A national grain reserve agency is equipping 300 rice mills a year under an open tender. At each mill two people now lift 25 kg woven sacks from a roller conveyor onto pallets. The agency wants a floor-standing palletizing robot arm, complete with pedestal and sack gripper, to do this work. It also stacks denser goods, so the rated payload is 130 kg besides the gripper.

The sheds are dusty and low. A conveyor and up to three pallets, each 1,100 mm square, stand around the machine inside a fence. The conveyor stays as it is: 50 mm rollers at 78 mm pitch.

Village mechanics will service the arm. Bearings in its joints, and the bought parts that work the gripper's grip, must be standard sizes sold by several makers. A sack must stay held, and the arm must stay up, if air or power fails.

The maker is a steel fabrication and machine shop. Its tumbler takes pieces up to 300 mm long, and it has no floor-type boring mill for large weldments.

| Need | Target or limit |
|---|---|
| Payload besides gripper | 130 kg |
| Rate, 25 kg sacks, quarter turn each way | 500 an hour |
| Sack centre from the swing axis | 1,200 to 2,000 mm |
| Laying surface above floor | 150 to 2,000 mm |
| Swing | at least 270° |
| Filled sack | up to 350 mm wide, 120 to 200 mm thick |
| Height in any position | 4,000 mm |
| Floor space for the feet | 1,200 × 1,200 mm |
| Mass with pedestal and gripper | 1,500 kg |
| Supply | 200 V three-phase, 4 kW mean; air at 6 bar |
| End stops on swing, reach and lift | absorb full load at full speed |
| Greasing | monthly (350 h), covers on |
| Tender price | €60,000 |

The designer's answer:

## Over a 2 m stack, under a 4 m roof

The hand needs 800 mm of radial travel and 1,850 mm of height. I allow 48 kg for the gripper, so the wrist carries 178 kg.

| Layout | At the brief's limits | Result |
|---|---|---|
| Overhead gantry with a one-piece vertical ram | 2.0 m laying height + 1.85 m of ram + about 0.5 m of gripper = 4.35 m | too tall |
| Jointed arm, geared at shoulder and elbow | 178 × 9.81 × 2.0 = 3.5 kN m at the shoulder, before the arm's own weight | two large reducers, against the price |
| Pantograph on two straight slides | each slide drives one straight motion of the hand | chosen |

The pantograph's ratio is six. The wrist moves six times as far as the reach slide and five times as far as the lift slide. A ratio of four would need 617 mm of lift slide for 1,850 mm, against 370. A ratio of eight would raise the lift force from the payload and gripper from 8.7 to 12.2 kN.

Slide travels of 250 and 460 mm give 1,500 and 2,300 mm at the wrist. The pedestal is 1,190 mm high, which puts the shoulder at 1,845 mm, the middle of the wrist's height range.

## Lifting with a five-to-one disadvantage

Payload and gripper ask 5 × 178 × 9.81 = 8.7 kN at the lift slide. With arms and wrist I estimate 15 kN. A 16.7 N m motor, a 64:24 belt and a 16 mm lead give 16.7 × 2.67 × 2π / 0.016 × 0.9 = 15.7 kN. A 20 mm lead would give 12.6 kN, too little to lift the load continuously.

The load pulls the carriage upward, so the 50 mm screw works in tension and its top end can stay free.

The motor's brake holds through the belt, and a broken belt would drop the arm. A second brake therefore grips a disc on the screw. It gives 80 N m, where 15 kN asks 15,000 × 0.016 / 2π = 38 N m. Both brakes together can pull 77 kN, under the screw's 95 kN and its thrust bearing's 89 kN.

## Turning 178 kg at 2.36 m

A 14.3 N m motor, a 60:30 belt and a 59:1 hollow reducer give 14.3 × 2 × 59 × 0.8 = 1,350 N m; the reducer is rated at 1,500. A separate slewing ring takes the tilting moment.

With a 25 kg sack at 2.0 m I estimate 900 kg m². A quarter turn then takes 2√(1.57 × 900 / 1,350) = 2.05 s. Two turns and 2 s to pick and lay make about 590 sacks an hour.

An overrun at full load, reach and speed carries about 5.4 kJ. Rubber alone is too bulky for that under the housing, so a lug crushes a replaceable steel tube: 75 kN × 77 mm = 5.8 kJ. Rubber pads take light touches.

## Reaching, and stopping the reach

The reach motor gives 9.5 × 2.5 × 2π / 0.02 × 0.9 = 6.7 kN. The front buffers take 1,040 J for an estimated 910 J. At the rear the linkage folds shut about 7 mm past the travel, so the two small buffers there have only about 5 mm to work in and cannot take full speed. The front's 50 mm buffers don't fit there, as the rear arm's cheeks pass 46 mm from the bed's wall. An absorber for 910 J in that gap, and lugs that bear its push, have still to be worked out. The travel may end up to 56 mm sooner for them, as 860 + 6 × 56 = 1,196 mm still reaches the nearest sack. Until then the control slows down at that end.

## A level hand on a light arm

Two levelling rods and a triangle at the elbow keep the wrist level without a motor. The forearm is a welded box about 210 mm deep at the elbow. Gripper, payload and a 30 kg wrist bend it by 208 × 9.81 × 1.425 = 2.9 kN m. On about 96 cm³, with the holes at the elbow taken out, that is 30 MPa. An emergency stop on both brakes multiplies it by about five, to 150 MPa, which is still below yield. It would also force the jaws open under 130 kg, so the drive slows the hand by at most 0.3 g, for 1.3 g on the load, and stops it before the brakes close. If the mains fail, capacitors in the cabinet carry this stop through. From 1.5 m/s a rising hand goes on for 1.5² / (2 × 0.3 × 9.81) = 0.38 m, which asks 15,000 × 0.38 / 5 = 1.1 kJ at the lift slide; the capacitors' size isn't in the model yet, and must cover this and the drives' losses. If a drive itself fails, the brakes still stop the arm at speed. Gentler brakes or a stronger grip have still to be worked out for that.

The hand turns on a 59:1 reducer: 2.4 × 59 × 0.78 = 110 N m, within its 170 N m rating.

## Taking woven sacks off rollers

Suction leaks through woven cloth. Two jaws of eight 12.7 mm tines pass between the rollers instead, with 7.6 mm on each side.

Half of 130 kg at 1.3 g, plus half the press cylinder's 483 N, puts 1.07 kN on a jaw. With that load at the tips a tine sees 134 N × 176 mm / 201 mm³ = 117 MPa. An 80 mm cylinder, counted at 2,100 of its 3,016 N, gives 143 N m on a 68 mm lever. That holds a load centred up to 133 mm inward of the jaw shaft; the tips reach 150 mm, which takes 161 N m. The 2,100 N allows for losses in moving; once shut, the cylinder holds 3,016 N × 68 mm = 205 N m at 6 bar, or 178 N m at 5.2 bar. Below that the control bars a lift, by the gripper's pressure switch. A check valve on each cylinder traps the closing air.

As the jaws open, the tips sweep 35 mm lower, so a sack drops about 50 mm when it is laid.

## Pieces for 300 machines a year

The price ceiling decides for cut plate and stock tube, welded, instead of large castings with their patterns. Only the wrist is cast, because its cheeks, sloped front and reducer seat would take many welded plates.

| Pieces | Material | Process and what it asks |
|---|---|---|
| Pedestal, turning frame | mild steel S235; stop lug S355 | cut, sawn, welded; seats faced afterwards |
| Carriages | S235 | plasma-cut, ground, drilled |
| Main and rear arms | S235, 127 mm square tube | sawn, with welded cheeks; eyes bored in line after welding |
| Forearm | S235, 4.76 mm sheet | laser-cut; the back strip is rolled |
| Pivot shafts; caps | 42CrMo4; C45 | turned; shafts ground |
| Wrist body | aluminium A356 | sand-cast with 1.2° draft, then milled |
| Housing shells | ABS, 3 mm | vacuum-formed with drafted sides, routed |
| Gripper plates, jaw arms | aluminium 6061-T6 | cut or milled |
| Tines | stainless 304 | bent from bar |

Most small plates are tumbled. On larger ones, such as the base plate, the triangle and the forearm's sides, a cutter or grinder breaks the edges.

Motors, reducers, screws, rails, bearings, belts and cylinders are bought. The arm's pivots use 32010, 32006, NA 4910, 3008 and 3205 bearings; the jaws use 6205 bearings and ISO 15552 cylinders.

## Lines through a turning base

The cable trunk rises on the swing axis through the hollow reducer. It is clamped untwisted at mid-swing and has 1.07 m free, so 165° is 154° a metre. A conduit follows the main arm and loops at the elbow. Air runs from a regulator on the pedestal to valves on the gripper.

## Building and servicing

Anchor the pedestal, then fit reducer, slewing ring and turning frame. The drives and the lift slide follow, then rear arm, reach slide, main arm, forearm, wrist, rods and gripper. Harnesses and shells come last.

Sixteen grease nipples are reached through the arm's slot or the forearm's skin. The screw brake's disc lies above its belt, so the belt comes off downward while that brake holds the arm. One friction brake is too little above a mechanic, so a loose M8 × 40 screw, which must still be added to the parts list, is first dropped through the screw's shelf into one of twelve slots in the disc. One of two holes in the shelf always finds a slot, at whatever height the belt broke, and the hand can then sink by 4 mm at most. The load's 38 N m puts 38 / 0.083 = 460 N on that screw.

## Check against the brief

| Need | Verdict |
|---|---|
| 130 kg payload | to be tested, also with the load on the tine tips at 5.2 bar; the lift motor has only 5 % over the estimated load |
| 500 sacks an hour | to be tested; about 590 calculated |
| 1,200 to 2,000 mm | met: 860 to 2,360 mm |
| Lay at 150 to 2,000 mm | met: the tines' lowest sweep runs from 82 to 2,382 mm |
| 270° swing | met: 330° |
| Sack size | met: 396 mm between side plates; press works from 102 to 227 mm |
| 4,000 mm height | met: about 3,450 mm over the gripper's cable loop |
| Feet in 1,200 mm square | met: 1,059 × 964 mm |
| 1,500 kg | not shown: estimated below 1,400 kg, which is within a tenth of the limit; the first machine must be weighed before release |
| 200 V, 4 kW mean; 6 bar | voltage and air met; mean power to be tested |
| End stops | missed at the rear of the reach; the others are to be tested |
| Hold without air or power | missed at 130 kg in a stop on both brakes; with sacks to be tested; check valves and two lift brakes fitted |
| Standard joint and grip parts | met for the arm's pivots and the jaws; missed for the slewing ring, the bearings built into both reducers, the gripper's valve block and its guided press cylinder; ISO 15407 valves and a guided ISO 21287 cylinder must replace the last two, and their places, screws and hoses under the gripper plate have still to be worked out |
| Monthly greasing | to be tested; 400 h expected |
| Dust | missed for the slides and screws; pivots are sealed, but the arm's slot leaves slides and screws open from above, and needs bellows or a cover that the model lacks |
| €60,000 | not costed; bought parts and shop hours must be priced before release; served by welded stock, a single casting and two screw slides in place of large joint reducers |

Two points stay open. Facing the finished frame and pedestal needs a floor-type boring mill, which the shop must hire. The hand axis has no mechanical stop and relies on its encoder; a stop between wrist and tool flange must be designed.

Will the agency accept the slewing ring and reducers as special parts? The model that follows has no full-speed stop at the rear of the reach, no ISO valves or ISO press cylinder, no dust cover for the slides and screws, and no remedy for a failed drive at 130 kg. All of these hold up its release.

design.py (build123d, millimetres) builds the pieces and their assembly, and ends with product, the parts list, where each made piece names the folder of its shop programs. Its other words: bodies: what moves as one, the first standing still; joins: how the copies of a body hold; joints: a tree, each at 0 in the pose drawn; loops: pins that close a linkage; couples: gears, screws, belts and cables; order: each copy with the way it comes from, and how far; show: about six seconds of the product at work; stands: false if it is held, hung or bolted down; mounted: what a wall, door or bench holds; carries: the load of its use; yearly: how many are made in a year; spec: the ratings, loads, sizes and flows of such a product; drives: what moves each axis; tools: tool points with their payload; unit: two parts of one bought reducer or screw; harnesses: wires and cables with their ends, holds and runs, cut to length; tolerances: datums, sizes and fits that matter, by piece. Part 1 of 6:

FILE: design.py
"""Four-axis sack palletizer: a pantograph arm on two ball screw slides, with its pedestal and fork gripper."""

import functools
import math

from build123d import *


def sin(angle):
    return math.sin(math.radians(angle))


def cos(angle):
    return math.cos(math.radians(angle))


def tan(angle):
    return math.tan(math.radians(angle))


def polar(radius, angle, start=(0, 0)):
    return (start[0] + radius * cos(angle), start[1] + radius * sin(angle))


def heading(a, b):
    return math.degrees(math.atan2(b[1] - a[1], b[0] - a[0]))


def ring(diameter, count, start=0, centre=(0, 0)):
    """The points of a bolt circle."""
    return [polar(diameter / 2, start + 360 * k / count, centre) for k in range(count)]


def corners(dx, dy, centre=(0, 0)):
    return [(centre[0] + a * dx / 2, centre[1] + b * dy / 2) for a in (1, -1) for b in (1, -1)]


def row(pitch, count):
    return [pitch * (k - (count - 1) / 2) for k in range(count)]


def belt_centres(large, small, teeth):
    """The distance between two pulleys that a belt of so many teeth asks for."""
    straight = BELT_PITCH * (teeth - (large + small) / 2)
    return (straight + math.sqrt(straight**2 - 2 * (BELT_PITCH * (large - small) / math.pi) ** 2)) / 4


# Stock sheet and plate
T2, T3, T5, T6, T8, T10, T13, T16, T19, T25, T32, T38, T44 = 2.28, 3.04, 4.76, 6.35, 7.94, 9.53, 12.7, 15.88, 19.05, 25.4, 31.75, 38.1, 44.45
FACED = 25  # inch plate with one face machined
LEAD_IN = 0.8
EDGE_BREAK, PLATE_BREAK = 0.4, 1  # on the open edges of pieces too large to tumble; a plasma cut takes the larger
SLIP, PRESS, JOURNAL = 0.03, 0.05, 0.012  # taken off the shaft; added to it for a press fit, and under a ball bearing (k6)
SEAT, TIGHT_SEAT = 0.024, 0.04  # taken off the bore that holds a bearing's outer ring: N7, and P7 where the fit alone holds it
SPIGOT = 0.1  # taken off a large spigot that centres a bolted housing
WELD_GAP = 0.2  # beside a bar that is welded into a cut slot
NIP = 0.1  # a screw's housing is faced to suit its pair of bearings, so that the cover nips them by this
BOTH = (1, -1)  # left, right
STANDING = (Align.CENTER, Align.CENTER, Align.MIN)

# ISO metric screws
PITCH = {3: 0.5, 4: 0.7, 5: 0.8, 6: 1, 8: 1.25, 10: 1.5, 12: 1.75, 16: 2, 18: 1, 20: 2.5}  # M18 is the fine thread of a proximity switch
CLEAR = {3: 3.4, 4: 4.5, 5: 5.5, 6: 6.6, 8: 9, 10: 11, 12: 13.5, 16: 17.5, 20: 22}
HEAD = {3: 5.5, 4: 7, 5: 8.5, 6: 10, 8: 13, 10: 16, 12: 18, 16: 24}
SINK = {4: 8.5, 6: 11, 8: 15, 10: 18, 12: 21, 16: 26}
KEY = {3: 2.5, 4: 3, 5: 4, 6: 5, 8: 6, 10: 8, 12: 10, 16: 14}
HEXAGON = {6: (10, 4, 5.2), 8: (13, 5.3, 6.8), 16: (24, 10, 14.8), 20: (30, 12.5, 18)}  # across flats, head, nut
SUNK_HEAD = 2.24  # ISO 10642, in diameters
WASHER, EYE_WASHER, LOCK_WASHER = (10.5, 20, 2), (21, 37, 3), (6.4, 11, 0.7)  # ISO 7089 M10 and M20, DIN 6798 M6

# Grease nipples to DIN 71412: thread, its length, and the extension that brings one out through the forearm's skin
NIPPLE, NIPPLE_THREAD, NIPPLE_HOLE, NIPPLE_EXTENSION = 6, 5.5, 8, 18

# The pantograph: A rides on the lift carriage, D on the reach carriage; B, C, E and F are free pins
RATIO = 6
MAIN_ARM, FOREARM = 1125, 1425
FOOT, TAIL = MAIN_ARM / (RATIO - 1), FOREARM / (RATIO - 1)  # A to B, and C to E
REAR_ARM = MAIN_ARM + FOOT
A_X, D_Z = -170, 1845
REACH_TRAVEL, LIFT_TRAVEL = (-20, 230), (1615, 2075)  # of D and of A
REAR_CRANK, FRONT_CRANK = polar(187, 149), polar(200, 45)  # the levelling rods' pins from D, E and F
HAND_X = 130  # hand axis ahead of F
HALF_TURN = 165  # swing and hand, each way

SWING, SWING_MIDDLE, D_X, A_Z = -103.5, -180, 132, 1747
PIN_A, PIN_D = (A_X, A_Z), (D_X, D_Z)
PIN_F = (A_X + RATIO * (D_X - A_X), A_Z + RATIO * (D_Z - A_Z))
SPAN = math.dist(PIN_D, PIN_F)
ARM_ANGLE = heading(PIN_D, PIN_F) + math.degrees(math.acos((MAIN_ARM**2 + SPAN**2 - FOREARM**2) / (2 * MAIN_ARM * SPAN)))
PIN_E = polar(MAIN_ARM, ARM_ANGLE, PIN_D)
FOREARM_ANGLE = heading(PIN_E, PIN_F)

# Pedestal
PEDESTAL, PEDESTAL_TOP, TOP_PLATE = 880, 1190, 17.5  # the top plate is faced once the pedestal is welded
LEG, LEG_AT, LEG_TOP = 152.4, 362, PEDESTAL_TOP - TOP_PLATE
BAY = 2 * LEG_AT - LEG
LOW_RAIL, LOW_RAIL_Z = 127, 310
GUSSET = (60, 140)
FOOT_PLATE, FOOT_OUT = (255, 240), 40
FLOOR_HOLES = [(135, 45), (135, -45)]  # from the leg's middle
WING = [(-85, 0), (160, 0), (160, 25), (92, 278), (-85, 278)]
WING_MIDDLE = (0, 165)
WING_HOLES = corners(80, 160, WING_MIDDLE)
WING_SHIM = (120, 220, 1.52)  # a foot slides on with this much room on each side; the shims are picked to suit the leg
WING_Y = LEG / 2 + WING_SHIM[2]
LEG_SLEEVE, LEG_SLEEVE_WALL = 23.812, 3.175  # welded through a leg, so that the wing bolts don't crush it
DUCT, DUCT_WALL, DUCT_Z, DUCT_CLIPS = 101.6, T5, 400, (800, 450)  # the trunk stands in it on the swing axis
SOCKET_X, SOCKET_HOLES, SOCKET_GLAND = 65, corners(103, 32), (0, 44, 30)  # closed surface housing size 16 B
CONNECTOR_PLATE, CONNECTOR_Y, BASE_CLAMP_Z = (260, 130), 268, 340  # under the rear low rail
POST_TOOLING = [(40, 35), (220, 35)]  # hold the cable post down while its edges are broken
BASE_EARTH, FRAME_EARTH = (0, 42), (-70, 51)  # earthing screws on the connector plate and the cross plate
REGULATOR_AT = (250, 1090)  # y and z on the right beam

# Swing joint
BASE, BASE_BOLTS, BASE_DOWELS, BASE_DOWEL = 640, ring(570, 8, 22.5), ring(570, 2, 90), 16
BASE_THICK, BASE_SEAT, BASE_HUB = 30, 5, 380  # underside and hub seat are milled after welding, flat to 0.1 for the slewing ring
BASE_TOP = PEDESTAL_TOP + BASE_THICK
HUB_Z = BASE_TOP - BASE_SEAT
RING_Z, RING_BORE, RING_RACE, RING_OUTSIDE, RING_HEIGHT = 1230, 307, 400, 493, 70
RING_BOLTS, DECK_BOLTS = ring(343, 12, 15), ring(457, 12, 15)
CARRIER_SCREWS, CASE_SCREWS = ring(140, 8, 22.5), ring(236, 12)
CASE_DOWELS, DECK_DOWEL = ring(236, 2, 15), (12, 32)  # they clock the deck, and take the reducer's torque
REDUCER_SHIM = 2  # ground to suit, so that the reducer stands exactly as high as the slewing ring
CASE_TOP = RING_HEIGHT - REDUCER_SHIM
LOBES, PIN_CIRCLE, RING_PIN, ECCENTRIC = 59, 208, 7, 1.2  # cycloidal stage
DISC_Z, DISC, CARRIER_PINS, CARRIER_PIN = (25.1, 42.6), 17.3, ring(146, 8), 22
CABLE_TUBE, CABLE_SPIGOT, CABLE_BORE, CABLE_TUBE_LENGTH, HUB_BOSS = 60.325, 56, 50.8, 176, 8
# The swing's end stop passes under the housing's skirt. From either side the deck's lug runs through one slotted block, and crushes a steel tube
# against the other: about 75 kN over 77 mm, 5.8 kJ, for the 5.4 kJ of full load, reach and speed. Rubber pads take a touch; a crushed tube is replaced
STOP_R, STOP_ANGLE, STOP_TURN = 400, 140, HALF_TURN + 1
STOP_LUG, STOP_LUG_ROOT, STOP_LUG_Z = 40, 75, BASE_TOP + 4
CRUSH_R, CRUSH_TUBE, CRUSH_CAP = 393, (44.45, 2.8, 108), (96, 52)  # the tube's diameter, wall and length
STOP_BLOCK, STOP_SLOT, STOP_EAR = (112, 77), 62, 280  # the blocks are welded through an ear of the base plate
STOP_PLAY, SHEAR_SCREWS = 0.5, [(41, 0), (-41, 0)]  # two screws hold the tube to one block, and snap if that end is struck
STOP_Z, STOP_Y = BASE_TOP + CRUSH_CAP[1] / 2, CRUSH_TUBE[2] / 2 + T13 + STOP_PLAY
SWING_BUFFER = (40, 10, 6)  # diameter, height and stud
DOG, DOG_R, DOG_ANGLE = (T25, T44, 56), 288, 135
SWING_SWITCH, SWING_SWITCH_Z = (18, 60), BASE_TOP + DOG[2] + 3  # they see the dog half a degree past the travel
SWING_SWITCHES = [polar(DOG_R, DOG_ANGLE + s * (180.5 - STOP_TURN - math.degrees(DOG[1] / 2 / DOG_R))) for s in BOTH]

# Turning frame
DECK_SEAT, DECK_PILOT = 2, RING_OUTSIDE + 0.1  # a recess under the deck seats the reducer and centres the slewing ring
DECK_Z = RING_Z + RING_HEIGHT - DECK_SEAT
DECK_TOP = DECK_Z + T19
DECK_X, DECK_HALF = (-470, 256), 326
BED_Y, BED_X, BED_Z = 135, (-158, 372), 1695  # the reach rails
BED_LENGTH, BED_MIDDLE = BED_X[1] - BED_X[0], sum(BED_X) / 2
BED_INSIDE = BED_Y - T13 / 2
TOWER_X, TOWER_Y, TOWER_Z = -315, 212, (1415, 2175)  # the lift rails
TOWER_LENGTH, TOWER_MIDDLE = TOWER_Z[1] - TOWER_Z[0], sum(TOWER_Z) / 2
RAIL_BAR, BED_BAR_OUT = 50.8, 7.5  # the bed's bars are set outward, so that the nut's bracket drops between them
COLUMN, COLUMN_Y, EYE_PLATE_Z = 101.6, 224, 2186
COLUMN_X, COLUMN_TOP = TOWER_X - FACED - COLUMN / 2, EYE_PLATE_Z - T19
TIE_X = COLUMN_X - COLUMN / 2
FRONT_WALL_X, CROSS_X, FRAME_CLAMP_Z = 296, -75, 1444
SIDE_CLAMP = (130, 1645)
BRACE_Z, BRACE_HOLE = BED_Z - FACED - T13, 26
# The robot is lifted on four legs from a cross beam: two to the eye bolts, in their rings' planes, and two to shackles in the front wall's ears
EYE_AT, EYE_BOLT, EYE_SCREWS = (-255, COLUMN_Y), (20, 30), corners(56, 44)
LIFTING_EAR, LIFTING_EAR_R = (72, 59), 20  # from the reach screw's axis

# Size 35 profile rails
RAIL_W, RAIL_H, RAIL_PITCH, RAIL_SINK, GUIDE_H = 34, 29, 80, 12, 55
BLOCK_HOLES = corners(50, 50)
REACH_BLOCKS, LIFT_BLOCKS = (58, -58), (-4, -120)  # from D and from A
BLOCK_PORT = 49  # a block is greased through the top of one end cap, from a nipple in its carriage
RAIL_PIN = (5, 16)  # each rail is laid against a row of these

# Belt drives, HTD 8M
BELT_PITCH, BELT_WIDTH, BELT_LAND, PULLEY_WIDTH = 8, 30, 0.686, 38
SWING_BELT, REACH_BELT, LIFT_BELT = (60, 30, 107), (60, 24, 85), (64, 24, 132)  # teeth of both pulleys and of the belt
PULLEY_Z, PULLEY_OUT, MOTOR_SHAFT = 1343, 72, 79  # underside of the upright drives' pulleys; the reach screw's end past its seat
PULLEY_BORES, PULLEY_WASHER = (75, 20, 40, 35, 35, 35), (CLEAR[8], 45, 5)  # the three large pulleys, then the motors'
MOTOR_SCREWS, MOTOR_SPIGOT, MOTOR_FLANGE = ring(200, 4, 45), 114.3, 18  # 180 servo flange
SWING_MOTOR, REACH_MOTOR, LIFT_MOTOR = 205, 188, 215  # lengths with brake
TENSION_SLOTS, SLOT_TRAVEL = [(x, y) for x in (108, -108) for y in (60, -45)], 11  # each way: 21 of slack lifts a belt over the flanges
LIFT_SLOTS = [(108, 63), (108, -50), (-108, 8), (-108, -50)]  # every post stands outside the belt's loop
MOTOR_POST, POST = PULLEY_Z + MOTOR_SHAFT - T13 - DECK_TOP, 28.575

# Ball screws
REACH_LEAD, LIFT_LEAD = 20, 16
REACH_SCREW_Z, LIFT_SCREW_X = 1684, -365
REACH_NUT = dict(screw=32, body=58, length=80, flange=92, thick=15, flats=68, circle=74, bolt=8)
LIFT_NUT = dict(screw=50, body=75, length=128, flange=114, thick=18, flats=85, circle=94, bolt=10)
REACH_NUT_X, LIFT_NUT_Z = -43, -136  # flange seats from D and from A
# The screws' fixed ends take thrust both ways: an opposed pair of 25TAC62, and one preloaded two-row ZKLN 4090
FIXED_BEARING, THRUST_BEARING, TAIL_BEARING = (25, 62, 15), (40, 90, 46), (20, 47, 14)
REACH_HOUSING = dict(seat=FIXED_BEARING[1], depth=2 * FIXED_BEARING[2], lip=52, floor=6, body=80, flange=116, screws=ring(98, 6, 30))
LIFT_HOUSING = dict(seat=THRUST_BEARING[1], depth=THRUST_BEARING[2], lip=76, floor=4, body=110, flange=150, screws=ring(130, 6))
HOUSING_TOP, HOUSING_COVER, COVER_RECESS = 12, 10, 6  # the reach nut overruns into its cover's recess
REACH_LOCKNUT, LIFT_LOCKNUT, LIFT_KEY = (25, 38, 12), (40, 58, 14), (12, 8, 32)
SHELF_Z = 1421
SHELF_POST = (101.6, T25, SHELF_Z - FACED - DECK_TOP)
SHELF_POSTS, SHELF_BOLTS, SHELF_DOWEL = [(LIFT_SCREW_X - 15, s * 155) for s in BOTH], (38, -38), (10, 32)
SHELF_DOWEL_SEAT = 20  # the dowels are pressed in this deep while the bare frame lies on the press; the shelf is lowered over their ends
LIFT_SCREW_TOP, SCREW_COLLAR = 2078, (60, 6)  # free: the screw is short, stout and in tension; a collar keeps its nut on
LIFT_PULLEY_OUT = SHELF_Z - PULLEY_Z
LIFT_PULLEY_HUB = LIFT_PULLEY_OUT - PULLEY_WIDTH + HOUSING_TOP - THRUST_BEARING[2]
# A second brake sits on the lift screw itself, with its disc above the belt, so that it holds the arm while the belt is changed.
# A switch counts the heads of the disc's screws, and so shows a broken belt
BRAKE_DISC, DISC_CIRCLE, CALIPER_ANGLE = 210, 136, 60
CALIPER, CALIPER_SCREWS, DISC_SCREWS = (92, 150, 56, 72), [(128, 16), (128, -16)], ring(DISC_CIRCLE, 6, 30)  # from and to what radius, width and height
# While the belt is changed, a loose M8 x 40 screw through the shelf locks the disc. The two holes stand one and a half slot pitches apart, so that one always finds a slot
LOCK_R, LOCK_SLOTS, LOCK_SLOT, LOCK_ANGLES = 83, 12, (24, 10), (-90, -135)
TAIL_X, TAIL_WIDTH = CROSS_X - T19, 76.2
TAIL_SCREWS = corners(36, 26, (0, 1500))
REACH_THREAD = FRONT_WALL_X - TAIL_X + 2  # seat to tail shoulder
SWING_MOTOR_AT = (0, belt_centres(*SWING_BELT))
REACH_MOTOR_Z = REACH_SCREW_Z - belt_centres(*REACH_BELT)
LIFT_BELT_ANGLE = -45
LIFT_MOTOR_AT = polar(belt_centres(*LIFT_BELT), LIFT_BELT_ANGLE, (LIFT_SCREW_X, 0))
# Buffers: diameter, height and stud; squeezed by two fifths they take 4.2 J a cubic centimetre. The front pair gives 25 and takes 1040 J, the top pair 22 and 1440 J,
# the low pair 13 and 840 J, before a nut meets anything. Behind, the pantograph folds shut 7 past the travel, so the controller comes to that end slowly
REAR_BUFFER, FRONT_BUFFER, LOW_BUFFER, TOP_BUFFER = (40, 30, 8), (50, 63, 10), (63, 32, 10), (63, 55, 10)
REAR_BUFFER_AT, FRONT_BUFFER_AT, BUFFER_LUG = (-95, 104, 1627), (86, 1668), (T44, 41.275, T25)
LIFT_BUFFER_X, TOP_BUFFER_Y, LOW_BUFFERS = -247, 205, [(-253, s * 85) for s in BOTH]

# Carriages
CARRIAGE_Z, CARRIAGE_X = BED_Z + GUIDE_H, TOWER_X + GUIDE_H
BRACKET_SCREWS = [(REACH_NUT_X + T44 / 2, y) for y in row(44, 4)]
SHOULDER_LENGTH, SHOULDER_WIDTH, SHOULDER_ROUND, SHOULDER_SCREWS, SHOULDER_FOOT = 188, 44, 53, (68, -68), 25
SHOULDER_NIPPLE = 11.25  # from a block's inner face, between seal and bearing
SHOULDER_DROP = D_Z - CARRIAGE_Z - FACED
SHOULDER_DOWELS, SHOULDER_DOWEL, CARRIAGE_LENGTH, ANCHOR_GROOVE = (84, -84), (10, 45), 200, 4
SHOULDER_RING = (50.2, 55, 4)  # bears on the cone inside its cage, and is ground to suit to set the shoulder's preload
ANCHOR_SCREWS = [(x, CARRIAGE_Z + FACED / 2 - D_Z) for x in (-58, 0, 58)]
ANCHOR_TOOLING = (-75, -48)  # holds the rod anchor down while its groove is milled
# The lift nut's bracket is a beam that carries the arm's moment out to the blocks: the nut's seat tilts under 0.5 mrad at full load
LIFT_PLATE, LIFT_PLATE_TOP, LIFT_BRACKET, BRACKET_HALF, BRACKET_HEEL, BRACKET_MITRE = 31.35, -38, 73.025, 170, 25, 50
LUG_Y, LIFT_BRACKET_SCREWS, LIFT_BLOCK_SINK = 30, [(s * y, LIFT_NUT_Z + LIFT_BRACKET / 2) for s in BOTH for y in (56, 104, 152)], 11

# Pivots: journal, bearing outside and width, sleeve, cap, seal width, half the boss and its barrel, half the shaft, screw, and the diameters of ring and spacer.
# The screws clamp one stack: left cap, left cheek, ring, cone, spacer, cone, right cap. The spacer is ground to suit, and alone sets the preload;
# the right cap slides in its cheek, and its flange stands clear
PIVOT = dict(d=50, outside=80, width=20, sleeve=60, cap=78, seal=8, boss=61, barrel=101.6, shaft=74, screw=12, ring=70, spacer=56)
WRIST_PIVOT = dict(d=30, outside=55, width=17, sleeve=40, cap=52, seal=7, boss=59, barrel=76.2, shaft=74, screw=10, ring=48, spacer=35)
CAP_GAP = 1
CONE_Y, WRIST_CONE_Y = [p["boss"] - p["seal"] - 2 for p in (PIVOT, WRIST_PIVOT)]  # back of a cone
SHOULDER_CONE_Y = BED_Y + SHOULDER_WIDTH / 2 - PIVOT["seal"] - 2
# A stop on both lift brakes puts 29 kN on a link's bearing, 15 on the triangle's and 10 on a rod's
LINK_BEARING, HUB_BEARING, ROD_BEARING, JAW_BEARING = (50, 72, 23), (40, 68, 21), (25, 52, 20.6), (25, 52, 15)  # NA 4910, 3008, 3205, 6205

# Arms
ARM_TUBE, CHEEK_BEVEL = 127, 60
CHEEK_Y = ARM_TUBE / 2 + T19
CAP_Y, CAP_SEAT = 81, 82  # the cheeks are spot-faced to this once the arm is welded
MAIN_CHEEK, HEAD_CHEEK, FOOT_CHEEK = 310, 240, 630  # from the pin to the cheek's far end
MAIN_TUBE, REAR_TUBE = (200, MAIN_ARM - 230), (545, REAR_ARM - 160)
MITRE = 55  # of the main tube's foot and the rear tube's head, so that the pantograph folds past them
LINK_EYE, LINK_WINDOW, LINK_Y = 102, (165, 52), 57.5
LINK_WASHER, NEEDLE, NEEDLE_RACE = (50, 70, 1), 3.5, 58  # a thrust washer on each side guides a link's bearing
LINK_INSIDE, LINK_OUTSIDE = [LINK_Y - T25 / 2 - s * (LINK_BEARING[2] / 2 + LINK_WASHER[2]) for s in BOTH]
FOREARM_HALF, BELLY_LAP = 55, 20
FOREARM_ROUNDS = [((FOREARM, 0), 50), ((0, 30), 120), ((-TAIL, 0), 62)]  # wrist end, crown, tail
FOREARM_NIPPLES = [(-TAIL, 135), (0, 270), (FOREARM, 80)]  # place and direction at C, E and F
TRIANGLE_Y, TRIANGLE_HUB, HUB_LENGTH, CRANK_EYE = 128, 88.9, 50, 33
TRIANGLE_RIB, HUB_COVER_SCREWS = (110, T19, 22.225), ring(78.5, 4, 45)
ROD_OFFSET, ROD_EYE, ROD_SHANK, ROD_THREAD, ROD_TAPPED = 18, 66, 70, 16, 28
PIN_SPIGOT, PIN_COLLAR, PIN_WASHER = 14.2, 42, (CLEAR[12], 38, 8)
ROD_STUD, ROD_NUT = 60, 8  # a rod's length is set by half turns of an eye, as the shop has no left-hand tap
ROD_START = ROD_SHANK + ROD_STUD / 3
REAR_ROD, FRONT_ROD, ROD_BORE = 28.575, 25.4, 12.7
REAR_ROD_Y, FRONT_ROD_Y = TRIANGLE_Y + T19 / 2 + ROD_OFFSET, TRIANGLE_Y - T19 / 2 - ROD_OFFSET
CARRIAGE_HALF = REAR_ROD_Y + ROD_OFFSET

# Hose clamps to DIN 3015, group 5, and their tabs
CLAMP, CLAMP_SCREWS, CLAMP_SINK = (71, 30, 58), [(26, 0), (-26, 0)], 5
TAB_REACH, TAB = 75, (115, 40)
CONDUIT, TRUNK, BRANCH = 42, 35, 20
ARM_CLAMP_S, ROD_CLAMP_S, CUFF, ROD_TIES, WRIST_CLAMP = 345, 700, 150, (1040, 1150), (40, 58)
ELBOW_CLAMP, ELBOW_CLAMP_ANGLE, ELBOW_BRACKET_Z = (60, 82), 46, 45  # past E and out from the cheek

# Wrist, from pin F
WRIST_Z, WRIST_FLOOR, WRIST_BASE = -100, 23, 250
WRIST_CHEEK = [(-62, WRIST_Z), (250, WRIST_Z), (205, 140), (172, 188), (70, 188), (-58, 30)]
WRIST_INSIDE, WRIST_OUTSIDE, CAST_DRAFT, WRIST_SPOT, PIN_SPOT, PIN_BACK_SPOT = 61, 91, 1.2, 82, 46, 39
WRIST_BACK_SPOT, WRIST_BACK_Y = WRIST_PIVOT["ring"] + 2, 65  # inside the left cheek
PIN_WALLS = (T16, T19, T19, 14.6)  # that the rod pins are screwed to: anchor, triangle twice, wrist
COVER_HALF, COVER_FRONT, COVER_TOP = 83, 205, 52
COVER_SCREWS = [(s, y) for s in (95, 180) for y in (75, -75)]  # down the front from its knee
LOOP_CLIPS = [(16, -26), (16, -10)]  # on the cover; they stand the gripper's cable and hose upright
TIE_BAR_X, TIE_BAR, TIE_BAR_EDGE = 152, (31.75, 31.75, 170), 6  # ahead of the forearm, which leans over the wrist when the hand is low and near
HAND_REDUCER, HAND_SEAT, HAND_REDUCER_SCREWS, HAND_REDUCER_TOP = 125, 30, ring(147, 8, 22.5), 55
HAND_MOTOR_SCREWS, OUTPUT_SCREWS, OUTPUT, OUTPUT_DROP = ring(90, 4, 45), ring(72, 6), 100, 25  # 80 servo flange
FLANGE, FLANGE_THICK, FLANGE_Z, FLANGE_PILOT = 250, 20, -142, 40
GRIPPER_SCREWS, GRIPPER_DOWEL = [polar(105, side + a) for side in (90, 270) for a in row(30, 3)], (80, 0)  # between the jaw cylinders

# Gripper, from the top of its plate
GRIPPER_PLATE = (410, 340)
END_X, END_SCREWS = GRIPPER_PLATE[0] / 2, (-120, 0, 120)
JAW_Y, JAW_Z, JAW_SHAFT, JAW_KEY = 220, -128, 25, (8, 7)
KEYWAY_DEPTH, KEYWAY_HEIGHT = 4, 3.3  # in shaft and hub
LEVER_BORE, JAW_SHOULDER, JAW_EDGE = 28, END_X - JAW_BEARING[2], 0.4  # the lever passes over a bearing's seat, and slides on the shaft's thicker middle
JAW_ARM_X, JAW_ARM, JAW_DROP, JAW_OPEN = 232, 42, 195, 40
JAW_WEB, JAW_RELIEF = (-138, -45), 13
JAW_HALF = JAW_ARM_X + JAW_ARM / 2
LEVER_X, LEVER_HUB, LEVER_PIN = 110, (52, 58), polar(73, JAW_OPEN / 2)
JAW_STROKE, CYLINDER_PINS, CLEVIS_PIN, CLEVIS, BLADE = 50, 400, 20, 40, 19.7  # forks to ISO 8140, and what lies in their slots
JAW_BORE, JAW_ROD, JAW_BARREL, JAW_CAP, CYLINDER_PORTS = 80, 25, 93, 34, (53, 197)  # ISO 15552
LEVER_HUB_X = LEVER_X + (BLADE - LEVER_HUB[1]) / 2
ARM_KEY_X, ARM_KEY, LEVER_KEY = JAW_ARM_X - 1, 36, 56
LEVER_AT, LUG_Z, LUG_SCREWS = (JAW_Y + LEVER_PIN[1], JAW_Z + LEVER_PIN[0]), -70, (-2, 22)
LUG_AT = (LEVER_AT[0] - math.sqrt(CYLINDER_PINS**2 - (LEVER_AT[1] - LUG_Z) ** 2), LUG_Z)
TINE_BAR, TINES, TINE = (580, 25.4, 22.225), row(78, 8), 12.7
TINE_PIN, TINE_PIN_Z = (4, 24), 4  # ISO 8752, above the bar's middle, where the tine is little bent
TINE_PATH, TINE_BEND, TINE_TIP = [(0, 35), (0, -32), (26, -108), (-150, -108)], 20, 2
SIDE_Y, SIDE_HALF, SIDE_TOP, SIDE_KNEE = 198, 208, -252, -345
SIDE_FLARE, FLARE_ANGLE, FLARE_BEND = 55, 20, 16  # leads the plates down over a sack of up to 430
SIDE_SLITS, SIDE_SLIT, FINGER_GAP = (88, -88), (45, 5), (40, 52)
HANGER_X, HANGER_Y, HANGER_WIDTH, HANGER_FOOT, HANGER = END_X - T19 - T13 / 2, 178, 46, 26, (-45, -304)
HANGER_SCREWS, SIDE_SCREWS = (-60, -140), (-265, -293)
PRESS_BODY, PRESS_STROKE, PRESS_OUT, PRESS_PLATE = (48, 148, 163), 125, 47, (230, 200)  # presses sacks 102 to 227 thick
PRESS_SCREWS, PAD_SCREWS = corners(28, 124), corners(28, 124)
VALVE_AT, VALVE, VALVE_SCREWS = (0, -175), (130, 80, 55), [(x, -150) for x in (55, -55)]
BOX_AT, BOX, BOX_SCREWS = (150, 178), (120, 60, 36), [(x, 158) for x in (105, 165)]

# Housing
SHELL_WALL = 3
SHELL_SEAM, SHELL_KNEE, SHELL_SIDE = 105, 295, 380  # y of the seam, the bevel's start and the flat side; the halves stop short of the middle
SHELL_BOTTOM, SHELL_WAIST, WAIST_BLEND, SHELL_TRIM = 1280, 1495, 15, 10
SHELL_NOSE, SHELL_CROWN, SHELL_TAIL = (372, 1895), (-175, 2235), (-590, 2235)
SHELL_BEVELS = (205, 130, 135, 88)  # at the front, slope, top and back
SHELL_DRAFT, SHELL_EDGE = 4, 24
KNEE_ROUNDS, SIDE_ROUNDS = (210, 160, 120), (110, 60, 40)
SKIRT_FRONT, SKIRT_SIDE, SKIRT_REAR = (258, 314), 330, (-485, 306)  # its lower corners
GROOVE_Z, GROOVE_FADE = (1565, 1640, 1715), 3
GROOVE_FLANK = [(2, 5), (6, 4.3), (15, 1), (26, -1)]  # from the middle, and depth
SLOT_HALF, SLOT_FRONT_Z, SLOT_REAR_Z = 180, 1735, 2075
EYE_NOTCH = (76, 260)
SEAM_SCREWS, SEAM_SCREW_Z = [SHELL_SEAM + s * 15 for s in BOTH], 1702  # either side of the left front seam
VENT_X, VENT_Z, VENT = -35, (1350, 1390, 1430), (245, 16)
VENT_GUARD, VENT_GUARD_Z, GUARD_SLOT, GUARD_SLOTS = (280, 70), sum(VENT_Z[:2]) / 2, (58, 5), row(9, 27)
SKIRT_LEAN = heading((SHELL_BOTTOM, SKIRT_SIDE), (SHELL_WAIST, SHELL_SIDE))
PANEL_LEAN = (SHELL_KNEE - SHELL_SEAM) * tan(SHELL_DRAFT)
FRONT_PANEL_X, REAR_PANEL_X, PANEL_BEND = SHELL_NOSE[0] + PANEL_LEAN, SHELL_TAIL[0] - PANEL_LEAN, 3
PANEL_LAP, PANEL_DROP, PANEL_ROUND, SKIN, SEAMS = 28, 12, 120, 5, (1.5, 0.2)  # the shells lap over both panels; the front one has a skin, which butts on the right shell
TRIM_WALL, TRIM_DEPTH, TRIM_CORNER = 1.5, 11, 22  # rubber edging round the slot
# The housing is fixed from inside and from below
STUD, COLUMN_STUD, COLUMN_STUDS = 15.875, 38.1, (1800, 2030)
FRONT_STUDS, REAR_STUDS = corners(176, 84, (0, 1672)), corners(150, 230, (0, 1655))
SHELL_BLOCK, SHELL_BLOCKS, SHELL_BLOCK_Y = (T44, 15.875), (165, -310, -385), 312
SHELL_WASHER = (6.4, 18, 1.6)  # ISO 7093

# Overtravel switches and their junction board
SWITCH, SWITCH_HOLES, SWITCH_EYE, SWITCH_GAP = (25, 50, 10), [(0, -4), (0, -18)], 12, 2.5
# A nut bracket trips them just past the travel, before it meets the buffers
REACH_SWITCHES, REACH_SWITCH_Z = (REACH_TRAVEL[0] + REACH_NUT_X - 1 + SWITCH_EYE, REACH_TRAVEL[1] + REACH_NUT_X + T44 + 1 - SWITCH_EYE), 1654
LIFT_SWITCHES = (LIFT_TRAVEL[0] + LIFT_NUT_Z - 1, LIFT_TRAVEL[1] + LIFT_NUT_Z + LIFT_BRACKET + 1)
MONITOR_X = LIFT_SCREW_X + DISC_CIRCLE / 2 + SWITCH_EYE
BOARD, BOARD_AT, BOARD_HOLES, BOARD_HOLE, STANDOFF = (126, 60, 1.6), (114, 1560), corners(116, 50), 3.2, 10
CLIP_AT, WALL_CLIP_AT, WALL_CLIP_ANGLE, DECK_CLIP_AT = (-272, 142), (-122, 1478), 58, (-178, 40)
CLIP, BUNDLE_CLIP, LEAD_CLIP, CLIP_WALL, CLIP_SCREW = 11, 13, 4, 1.5, 16
WALL_LEAD_CLIP, TIE_LEAD_CLIPS = (70, 1612), [(42, 1870), (58, 1700)]  # on the left bed wall and the tie plate
ARM_BOX, ARM_BOX_AT, ARM_BOX_SCREWS, ARM_SOCKETS = (130, 100, 50), (139, -232), [(54, 0), (-54, 0)], (row(31, 4), 32)  # the arm's harness is plugged in here

# Sockets and ports of bought units
HAND_SOCKETS, VALVE_INLETS, CHECK_VALVE = (95, 130), [(-52, -59, -12), (-30, -59, -12)], (24, 44)
PORT = (16.66, 1.337, 9)  # G3/8: diameter, pitch and length


def beside(points, d):
    """The open polyline that runs d to the left of the given one."""
    normals = [Vector(a[1] - b[1], b[0] - a[0]).normalized() for a, b in zip(points, points[1:])]
    shifts = [(n + m) * (d / (1 + n.dot(m))) for n, m in zip([normals[0], *normals], [*normals, normals[-1]])]
    return [(x + s.X, y + s.Y) for (x, y), s in zip(points, shifts)]


def mirrored(half):
    """A closed outline from its half on the +x side."""
    return half + [(-x, y) for x, y in half[::-1]]


def tangent_angles(circles):
    """The outward directions of the straights that join circles, taken anticlockwise."""
    return [heading(a, b) - math.degrees(math.acos((r - s) / math.dist(a, b))) for (a, r), (b, s) in zip(circles, circles[1:] + circles[:1])]


def wrapped(circles, grow=0):
    """The face inside a band laid round circles, given as (centre, radius)."""
    angles, edges = tangent_angles(circles), []
    for k, (centre, radius) in enumerate(circles):
        following, size = circles[(k + 1) % len(circles)]
        start, sweep_angle = angles[k - 1], (angles[k] - angles[k - 1]) % 360
        edges.append(Edge.make_three_point_arc(*[polar(radius + grow, start + sweep_angle * f, centre) for f in (0, 0.5, 1)]))
        edges.append(Edge.make_line(polar(radius + grow, angles[k], centre), polar(size + grow, angles[k], following)))
    return Face(Wire(edges))


def facing(origin, z, x=None):
    """A place whose z axis points the given way."""
    return Plane(origin=origin, z_dir=z, x_dir=x).location


def drilled(points, d):
    """Holes through the part that is being built, along z."""
    with Locations(*points):
        Cylinder(d / 2, 1000, mode=Mode.SUBTRACT)


def counterbored(points, d, top, depth=None):
    with Locations(*[(x, y, top) for x, y in points]):
        CounterBoreHole(CLEAR[d] / 2, SINK[d] / 2, depth or d + 1)


@functools.cache
def blind_thread(d, depth):
    """A blind tapped hole below z = 0, with the tap drill's run-out and point."""
    core, bottom = (d - PITCH[d]) / 2, -depth - 3 * PITCH[d]
    outline = [(0, 0), (d / 2, 0), (d / 2, -depth), (core, -depth), (core, bottom), (0, bottom - core * tan(31))]
    return Solid.revolve(Face(Wire.make_polygon([(r, 0, z) for r, z in outline])), 360, Axis.Z)


def blind_seat(d, depth):
    """A blind reamed hole below z = 0, with its drill's run-out and point."""
    core, bottom = (d - 0.2) / 2, -depth - 0.5
    outline = [(0, 0), (d / 2, 0), (d / 2, -depth), (core, -depth), (core, bottom), (0, bottom - core * tan(31))]
    return Solid.revolve(Face(Wire.make_polygon([(r, 0, z) for r, z in outline])), 360, Axis.Z)


def lathe_outline(points, c=LEAD_IN):
    """A half section in XZ from (diameter, z) corners; a third entry marks a corner that is chamfered."""
    plain, out = [Vector(p[0] / 2, 0, p[1]) for p in points], []
    for k, p in enumerate(plain):
        neighbours = (plain[k - 1], plain[(k + 1) % len(plain)])
        out += [p + (q - p).normalized() * c for q in neighbours] if len(points[k]) > 2 else [p]
    return Face(Wire.make_polygon(out))


def make_box_tube(size, wall, length):
    with BuildPart() as tube:
        with BuildSketch():
            RectangleRounded(size, size, 2 * wall)
            RectangleRounded(size - 2 * wall, size - 2 * wall, wall, mode=Mode.SUBTRACT)
        extrude(amount=length)
    return tube.part


def make_spacer(bore, outside, length):
    with BuildPart() as spacer:
        revolve(lathe_outline([(bore, 0, "c"), (outside, 0, "c"), (outside, length, "c"), (bore, length, "c")], 0.5), Axis.Z)
    return spacer.part


# ---- Pedestal


def make_top_plate():
    with BuildPart() as plate:
        with BuildSketch():
            RectangleRounded(PEDESTAL, PEDESTAL, 20)
            Circle(45, mode=Mode.SUBTRACT)  # cable way
        extrude(amount=TOP_PLATE)
        chamfer(plate.edges().filter_by(Plane.XY), PLATE_BREAK)
        drilled(BASE_BOLTS, 20)
        drilled(BASE_DOWELS, BASE_DOWEL)
    return plate.part


def make_leg():
    with BuildPart() as leg:
        add(make_box_tube(LEG, T6, LEG_TOP - T25))
        with BuildSketch(Plane.XZ):
            with Locations(*WING_HOLES):
                Circle(math.ceil(LEG_SLEEVE) / 2)
        extrude(amount=LEG, both=True, mode=Mode.SUBTRACT)
    return leg.part


def make_leg_sleeve():
    with BuildPart() as sleeve:
        Cylinder(LEG_SLEEVE / 2, LEG, align=STANDING)
        Hole(LEG_SLEEVE / 2 - LEG_SLEEVE_WALL)
    return sleeve.part


def make_vented_tube(size, wall, length):
    with BuildPart() as tube:
        add(make_box_tube(size, wall, length))
        with Locations(facing((size / 2, 0, length / 2), (1, 0, 0))):
            Hole(3.5, 2 * wall)  # weld vent
    return tube.part


def make_beam():
    return make_vented_tube(LEG, T6, BAY)


def make_low_rail():
    return make_vented_tube(LOW_RAIL, T5, BAY)


def make_gusset():
    with BuildPart() as gusset:
        with BuildSketch():
            Polygon((0, 0), (GUSSET[0], 0), (GUSSET[0], 8), (8, GUSSET[1]), (0, GUSSET[1]), align=None)
        extrude(amount=T10)
    return gusset.part


def make_foot_plate():
    with BuildPart() as plate:
        with BuildSketch():
            with Locations((FOOT_OUT, 0)):
                RectangleRounded(*FOOT_PLATE, 10)
        extrude(amount=T25)
        chamfer(plate.edges().group_by(Axis.Z)[-1], PLATE_BREAK)
        drilled(FLOOR_HOLES, CLEAR[20])
    return plate.part


def make_foot_wing():
    with BuildPart() as wing:
        with BuildSketch():
            Polygon(*WING, align=None)
        extrude(amount=T10)
        drilled(WING_HOLES, CLEAR[16])
    return wing.part


def make_wing_shim():
    with BuildPart() as shim:
        with BuildSketch():
            with Locations(WING_MIDDLE):
                RectangleRounded(*WING_SHIM[:2], 8)
        extrude(amount=WING_SHIM[2])
        drilled(WING_HOLES, CLEAR[16])
    return shim.part


def make_cable_duct():
    with BuildPart() as duct:
        add(make_box_tube(DUCT, DUCT_WALL, LEG_TOP - DUCT_Z))
        with Locations(*[facing((DUCT / 2, CLIP_SCREW, z - DUCT_Z), (1, 0, 0)) for z in DUCT_CLIPS]):
            Hole(3, 2 * DUCT_WALL)
    return duct.part


def make_connector_plate():
    with BuildPart() as plate:
        with BuildSketch():
            RectangleRounded(*CONNECTOR_PLATE, 8)
        extrude(amount=T6)
        drilled([(x + s * SOCKET_X, y) for s in BOTH for x, y in SOCKET_HOLES], 4)
        drilled([BASE_EARTH], 6)
    return plate.part


def make_cable_post():
    rail = LEG_AT - LOW_RAIL / 2
    with BuildPart() as post:  # reaches from the rear low rail to the swing axis
        with BuildSketch():
            Polygon((-50, 0), (rail, 0), (rail, 110), (-50, 55), align=None)
        extrude(amount=T10)
        chamfer(post.edges().filter_by(Plane.XY), EDGE_BREAK)
        drilled(POST_TOOLING, CLEAR[8])
    return post.part


def make_clamp_tab():
    with BuildPart() as tab:
        with BuildSketch() as outline:
            with Locations((TAB[0] / 2 - TAB_REACH, 0)):
                Rectangle(*TAB)
            fillet(outline.vertices().group_by(Axis.X)[-1], 6)
        extrude(amount=T8)
        drilled(CLAMP_SCREWS, 6)
    return tab.part


# ---- Base


def make_base_plate():
    reach = CRUSH_R + STOP_BLOCK[0] / 2
    with BuildPart() as plate:
        with BuildSketch(Rot(0, 0, STOP_ANGLE)) as outline:
            Circle(BASE / 2)
            Rectangle(reach, STOP_EAR, align=(Align.MIN, Align.CENTER))
            fillet([v for v in outline.vertices() if abs(v.Y) > 1], 20)
            Circle(100, mode=Mode.SUBTRACT)
            with Locations(*[(CRUSH_R + 5, s * (STOP_Y + T38 / 2)) for s in BOTH]):
                Rectangle(STOP_BLOCK[0] + 10, T38 + 2 * WELD_GAP, mode=Mode.SUBTRACT)
        extrude(amount=BASE_THICK)
        chamfer(plate.faces().sort_by(Axis.Z)[-1].outer_wire().edges(), PLATE_BREAK)
        with Locations((0, 0, BASE_THICK - BASE_SEAT)):
            Cylinder((BASE_HUB + SPIGOT) / 2, BASE_SEAT, align=STANDING, mode=Mode.SUBTRACT)
        drilled(BASE_BOLTS, CLEAR[20])
        drilled(BASE_DOWELS, BASE_DOWEL)
        drilled(RING_BOLTS, 16)
    return plate.part


def make_base_hub():
    seat = RING_Z - HUB_Z
    with BuildPart() as hub:  # centres the slewing ring and the reducer's carrier
        revolve(lathe_outline([(CABLE_SPIGOT, -HUB_BOSS, "c"), (196, -HUB_BOSS, "c"), (196, 0), (BASE_HUB, 0, "c"), (BASE_HUB, seat, "c"), (RING_BORE - 0.1, seat),
                               (RING_BORE - 0.1, seat + 3, "c"), (170, seat + 3, "c"), (170, seat), (CABLE_SPIGOT, seat, "c")]), Axis.Z)
        drilled(RING_BOLTS, CLEAR[16])
        with Locations(Rot(0, 0, SWING)):
            drilled(CARRIER_SCREWS, CLEAR[12])
    return hub.part


def make_cable_tube():
    spigot, shoulder = CABLE_SPIGOT + PRESS, HUB_BOSS + RING_Z - HUB_Z
    with BuildPart() as tube:  # a smooth plastic guide that keeps the trunk off the reducer's input shaft; its shoulder stands on the hub
        revolve(lathe_outline([(CABLE_BORE, 0, "c"), (spigot, 0, "c"), (spigot, shoulder), (CABLE_TUBE, shoulder), (CABLE_TUBE, CABLE_TUBE_LENGTH, "c"),
                               (CABLE_BORE, CABLE_TUBE_LENGTH, "c")]), Axis.Z)
    return tube.part


def make_stop_block():
    top = CRUSH_CAP[1] / 2
    with BuildPart() as block:  # the crush tube's axis is the origin
        with BuildSketch():
            with Locations((0, top)):
                Rectangle(*STOP_BLOCK, align=(Align.CENTER, Align.MAX))
                RectangleRounded(STOP_SLOT, 2 * CRUSH_CAP[1], 4, mode=Mode.SUBTRACT)
        extrude(amount=T38)
        drilled(SHEAR_SCREWS, CLEAR[5])
    return block.part


def make_crush_tube():
    d, wall, length = CRUSH_TUBE
    with BuildPart() as tube:
        Cylinder(d / 2, length)
        Hole(d / 2 - wall)
    return tube.part


def make_crush_cap():
    with BuildPart() as cap:
        with BuildSketch():
            RectangleRounded(*CRUSH_CAP, 4)
        extrude(amount=T13)
        drilled([(0, 0)], SWING_BUFFER[2])
        drilled(SHEAR_SCREWS, 5)
    return cap.part


def make_stop_lug():
    finger, deck = CRUSH_CAP[1] - 2, DECK_Z - STOP_LUG_Z
    top = deck + T19 - 3
    with BuildPart() as lug:  # its spigot is welded through the deck
        revolve(lathe_outline([(0, 0), (STOP_LUG, 0, "c"), (STOP_LUG, finger), (STOP_LUG_ROOT, deck - 8), (STOP_LUG_ROOT, deck, "c"), (STOP_LUG, deck),
                               (STOP_LUG, top, "c"), (0, top)]), Axis.Z)
    return lug.part


def make_switch_dog():
    with BuildPart() as dog:
        Box(*DOG, align=STANDING)
    return dog.part


def make_reducer_shim():
    with BuildPart() as shim:
        with BuildSketch():
            Circle(129)
            Circle(105, mode=Mode.SUBTRACT)
        extrude(amount=REDUCER_SHIM)
        drilled(CASE_SCREWS + CASE_DOWELS, CLEAR[12])
    return shim.part


# ---- Turning frame


def motor_posts():
    """Where the tension plates of the swing and lift motors stand on the deck."""
    return [(at[0] + s * x, at[1] + s * y) for at, s, slots in ((SWING_MOTOR_AT, -1, TENSION_SLOTS), (LIFT_MOTOR_AT, 1, LIFT_SLOTS)) for x, y in slots]


def shell_blocks():
    return [(x, s * SHELL_BLOCK_Y) for s in BOTH for x in SHELL_BLOCKS]


def make_deck():
    with BuildPart() as deck:
        with BuildSketch() as outline:
            with Locations((sum(DECK_X) / 2, 0)):
                Rectangle(DECK_X[1] - DECK_X[0], 2 * DECK_HALF)
            fillet(outline.vertices(), 60)
            Circle(58, mode=Mode.SUBTRACT)
            with Locations(polar(STOP_R, STOP_ANGLE)):
                Circle(STOP_LUG / 2 + WELD_GAP, mode=Mode.SUBTRACT)
        extrude(amount=T19)
        Cylinder(DECK_PILOT / 2, DECK_SEAT, align=STANDING, mode=Mode.SUBTRACT)
        drilled(DECK_BOLTS, CLEAR[16])
        drilled(CASE_SCREWS, CLEAR[12])
        drilled(CASE_DOWELS, DECK_DOWEL[0])
        drilled(SWING_SWITCHES, SWING_SWITCH[0])
        drilled(shell_blocks() + [(ARM_BOX_AT[0] + x, ARM_BOX_AT[1]) for x, _ in ARM_BOX_SCREWS] + [(DECK_CLIP_AT[0] - CLIP_SCREW, DECK_CLIP_AT[1])], 6)
        with Locations(*[(MONITOR_X - v, 0, T19) for _, v in SWITCH_HOLES]):
            add(blind_thread(4, 9), mode=Mode.SUBTRACT)
    return deck.part


def make_bed_wall():
    top = BED_Z - FACED
    with BuildPart() as wall:
        with BuildSketch(mode=Mode.PRIVATE) as window:  # for the swing belt and the cables; the reach motor is turned out through it, tail first
            Polygon((-74, 1338), (100, 1338), (205, 1410), (205, 1605), (-125, 1605), (-125, 1515), (-74, 1515), align=None)
            fillet(window.vertices(), 15)
        with BuildSketch(Pos(0, -DECK_TOP)):
            Polygon((-115, DECK_TOP), (250, DECK_TOP), (325, 1440), (325, 1600), (BED_X[1], top), (BED_X[0], top), (BED_X[0], 1480), (-115, 1400), align=None)
            add(window.sketch, mode=Mode.SUBTRACT)
        extrude(amount=T13)
        drilled([(x - s * v, REACH_SWITCH_Z - DECK_TOP) for x, s in zip(REACH_SWITCHES, BOTH) for _, v in SWITCH_HOLES], 4)
        drilled([polar(CLIP_SCREW, WALL_CLIP_ANGLE + 90, (WALL_CLIP_AT[0], WALL_CLIP_AT[1] - DECK_TOP)), (WALL_LEAD_CLIP[0], WALL_LEAD_CLIP[1] + CLIP_SCREW - DECK_TOP)], 6)
    return wall.part


def make_buffer_lug():
    with BuildPart() as lug:  # welded inside a bed wall; it carries the reach slide's rear buffer
        Box(*BUFFER_LUG, align=(Align.MAX, Align.CENTER, Align.MIN))
        drilled([(REAR_BUFFER_AT[1] - BED_INSIDE, 0)], REAR_BUFFER[2])
    return lug.part


def rail_pins(length):
    return [(x, (RAIL_W + RAIL_PIN[0]) / 2) for x in row(length / 2 - 20, 3)]


def rail_holes(length):
    return [(x, 0) for x in row(RAIL_PITCH, int(length // RAIL_PITCH) + 1)]


def make_rail_bar(length, aside=0):
    with BuildPart() as bar:  # seat for a size 35 profile rail, ground as no mill here takes its length
        with Locations((0, aside)):
            Box(length, RAIL_BAR, FACED, align=STANDING)
        drilled(rail_holes(length), 8)
        drilled(rail_pins(length), RAIL_PIN[0])
    return bar.part


def make_bed_bar():
    return make_rail_bar(BED_LENGTH, BED_BAR_OUT)


def make_tower_bar():
    return make_rail_bar(TOWER_LENGTH)

def make_front_wall():
    motor, ears = REACH_MOTOR_Z - REACH_SCREW_Z, mirrored([LIFTING_EAR])
    with BuildPart() as wall:  # the reach screw's axis is the origin
        with BuildSketch():
            Polygon(*mirrored([(BED_INSIDE, motor - 92), (BED_INSIDE, -25), (112, -25), (112, 11), (98, 11), (98, 42), (LIFTING_EAR[0] + LIFTING_EAR_R, LIFTING_EAR[1])]), align=None)
            with Locations(*ears):
                Circle(LIFTING_EAR_R)
            with Locations((0, motor)):
                Circle(32, mode=Mode.SUBTRACT)
        extrude(amount=T19)
        drilled([(0, 0)], REACH_HOUSING["body"])
        drilled(ears, CLEAR[16])
        drilled([(y, x) for x, y in REACH_HOUSING["screws"]], 8)
        drilled([(s * FRONT_BUFFER_AT[0], FRONT_BUFFER_AT[1] - REACH_SCREW_Z) for s in BOTH], FRONT_BUFFER[2])
        drilled([(y, z - REACH_SCREW_Z) for y, z in FRONT_STUDS], CLEAR[6])
        drilled([(x, motor - y) for x, y in TENSION_SLOTS], 10)
    return wall.part


def make_cross_plate():
    with BuildPart() as plate:
        with BuildSketch():
            Polygon(*mirrored([(BED_INSIDE, -19), (BED_INSIDE, 55), (45, 83)]), align=None)  # the harness passes over its shoulder
        extrude(amount=T19)
        drilled([(y, z - FRAME_CLAMP_Z) for y, z in TAIL_SCREWS], 8)
        drilled([FRAME_EARTH], 6)
    return plate.part


def make_column():
    with BuildPart() as column:
        add(make_box_tube(COLUMN, T6, COLUMN_TOP - DECK_TOP))
        with Locations(*[facing((0, 0, z - DECK_TOP), (0, 1, 0)) for z in COLUMN_STUDS]):
            Cylinder(CLEAR[8] / 2, COLUMN, mode=Mode.SUBTRACT)
    return column.part


def make_column_cap():
    with BuildPart() as cap:
        with BuildSketch():
            RectangleRounded(COLUMN - 4, COLUMN - 4, 10)
        extrude(amount=T19)
        drilled(EYE_SCREWS, 16)
    return cap.part


def make_eye_plate():
    front = LIFT_BUFFER_X + TOP_BUFFER[0] / 2 - COLUMN_X
    with BuildPart() as plate:
        with BuildSketch():
            with Locations(((front - 48) / 2, 0)):
                RectangleRounded(front + 48, 100, 12)
        extrude(amount=T38)
        counterbored(EYE_SCREWS, 16, T38)
        drilled([(EYE_AT[0] - COLUMN_X, 0)], EYE_BOLT[0])
        with Locations(*[facing((LIFT_BUFFER_X - COLUMN_X, s * (COLUMN_Y - TOP_BUFFER_Y), 0), (0, 0, -1)) for s in BOTH]):
            add(blind_thread(TOP_BUFFER[2], 22), mode=Mode.SUBTRACT)
    return plate.part


def make_tie_plate():
    tongue = LIFT_SWITCHES[1] + 15 - DECK_TOP
    with BuildPart() as plate:  # its tongue carries the upper overtravel switch, and is narrow so that the rear arm's cheeks pass it
        with BuildSketch():
            Polygon(*mirrored([(COLUMN_Y + 20, 0), (COLUMN_Y + 20, 480), (55, 480), (30, tongue)]), align=None)
            with Locations((0, 78)):
                RectangleRounded(260, 134, 30, mode=Mode.SUBTRACT)  # clears the lift pulley and its brake disc, and lets a hand reach the belt
        extrude(amount=T10)
        drilled([(BOARD_AT[0] + y, BOARD_AT[1] + z - DECK_TOP) for z, y in BOARD_HOLES], 3)
        drilled([(-v, z - DECK_TOP) for z in LIFT_SWITCHES for _, v in SWITCH_HOLES], 4)
        drilled([(y, z - DECK_TOP) for y, z in REAR_STUDS], CLEAR[6])
        drilled([(y - CLIP_SCREW, z - DECK_TOP) for y, z in TIE_LEAD_CLIPS], 6)
    return plate.part


def make_tower_brace():
    column, wall = COLUMN_Y + COLUMN / 2, BED_Y + T13 / 2
    with BuildPart() as brace:  # ties a column to the bed round the lift carriage, so that the lift load doesn't bend the deck
        with BuildSketch() as outline:
            Polygon((-428, column), (-338, column), (-310, 258), (-186, 258), (-120, wall), (-10, wall), (-175, 345), (-380, 345), (-428, 305), align=None)
            fillet([v for v in outline.vertices() if -210 < v.X < -170], 40)
        extrude(amount=T13)
        drilled([(x, abs(y)) for k, (x, y) in enumerate(motor_posts()) if k in (0, 7)], BRACE_HOLE)  # for the driver of the post bolts below
    return brace.part


def make_stud(length, d=STUD, screw=6):
    with BuildPart() as stud:
        Cylinder(d / 2, length, align=STANDING)
        with Locations(Rot(180, 0, 0)):
            add(blind_thread(screw, 2.5 * screw), mode=Mode.SUBTRACT)
    return stud.part


def make_column_stud():
    return make_stud(SHELL_SIDE - SHELL_WALL - COLUMN_Y - COLUMN / 2, COLUMN_STUD, 8)


def shell_block_end():
    """Where a shell block meets the skirt, from its screw and half way down."""
    return SKIRT_SIDE + (DECK_Z - SHELL_BLOCK[1] / 2 - SHELL_BOTTOM) * tan(SKIRT_LEAN) - SHELL_WALL / cos(SKIRT_LEAN) - SHELL_BLOCK_Y


def make_shell_block():
    with BuildPart() as block:  # bonded inside the skirt, and screwed under the deck
        with Locations((-14, 0)):
            Box(50, *SHELL_BLOCK, align=(Align.MIN, Align.CENTER, Align.CENTER))
        split(bisect_by=Plane((shell_block_end(), 0, 0), z_dir=(cos(SKIRT_LEAN), 0, -sin(SKIRT_LEAN))), keep=Keep.BOTTOM)
        drilled([(0, 0)], CLEAR[6])
    return block.part


def make_front_stud():
    return make_stud(FRONT_PANEL_X - SKIN - T2 - FRONT_WALL_X - T19)


def make_rear_stud():
    return make_stud(TIE_X - T10 - REAR_PANEL_X - SKIN - T2)


# ---- Slide drives


def make_motor_plate(half, slots, angle):
    with BuildPart() as plate:  # takes a 180 servo flange; its slots run along the belt
        with BuildSketch() as outline:
            Polygon(*mirrored([(92, -90), (half, -64), (half, 90)]), align=None)
            fillet(outline.vertices(), 8)
            with Locations(*slots):
                SlotCenterToCenter(2 * SLOT_TRAVEL, CLEAR[10], rotation=angle, mode=Mode.SUBTRACT)
        extrude(amount=T13)
        drilled([(0, 0)], MOTOR_SPIGOT)
        drilled(MOTOR_SCREWS, 12)
    return plate.part


def make_tension_plate():
    return make_motor_plate(125, TENSION_SLOTS, 90)


def make_lift_motor_plate():
    return make_motor_plate(133, LIFT_SLOTS, LIFT_BELT_ANGLE)


def make_motor_post():
    return make_stud(MOTOR_POST, POST, 10)


def make_shelf_post():
    with BuildPart() as post:
        Box(*SHELF_POST, align=STANDING)
        with Locations(*[(x, 0, SHELF_POST[2]) for x in SHELF_BOLTS]):
            add(blind_thread(12, 24), mode=Mode.SUBTRACT)
        with Locations((0, 0, SHELF_POST[2])):
            add(blind_seat(SHELF_DOWEL[0], SHELF_DOWEL_SEAT), mode=Mode.SUBTRACT)
    return post.part
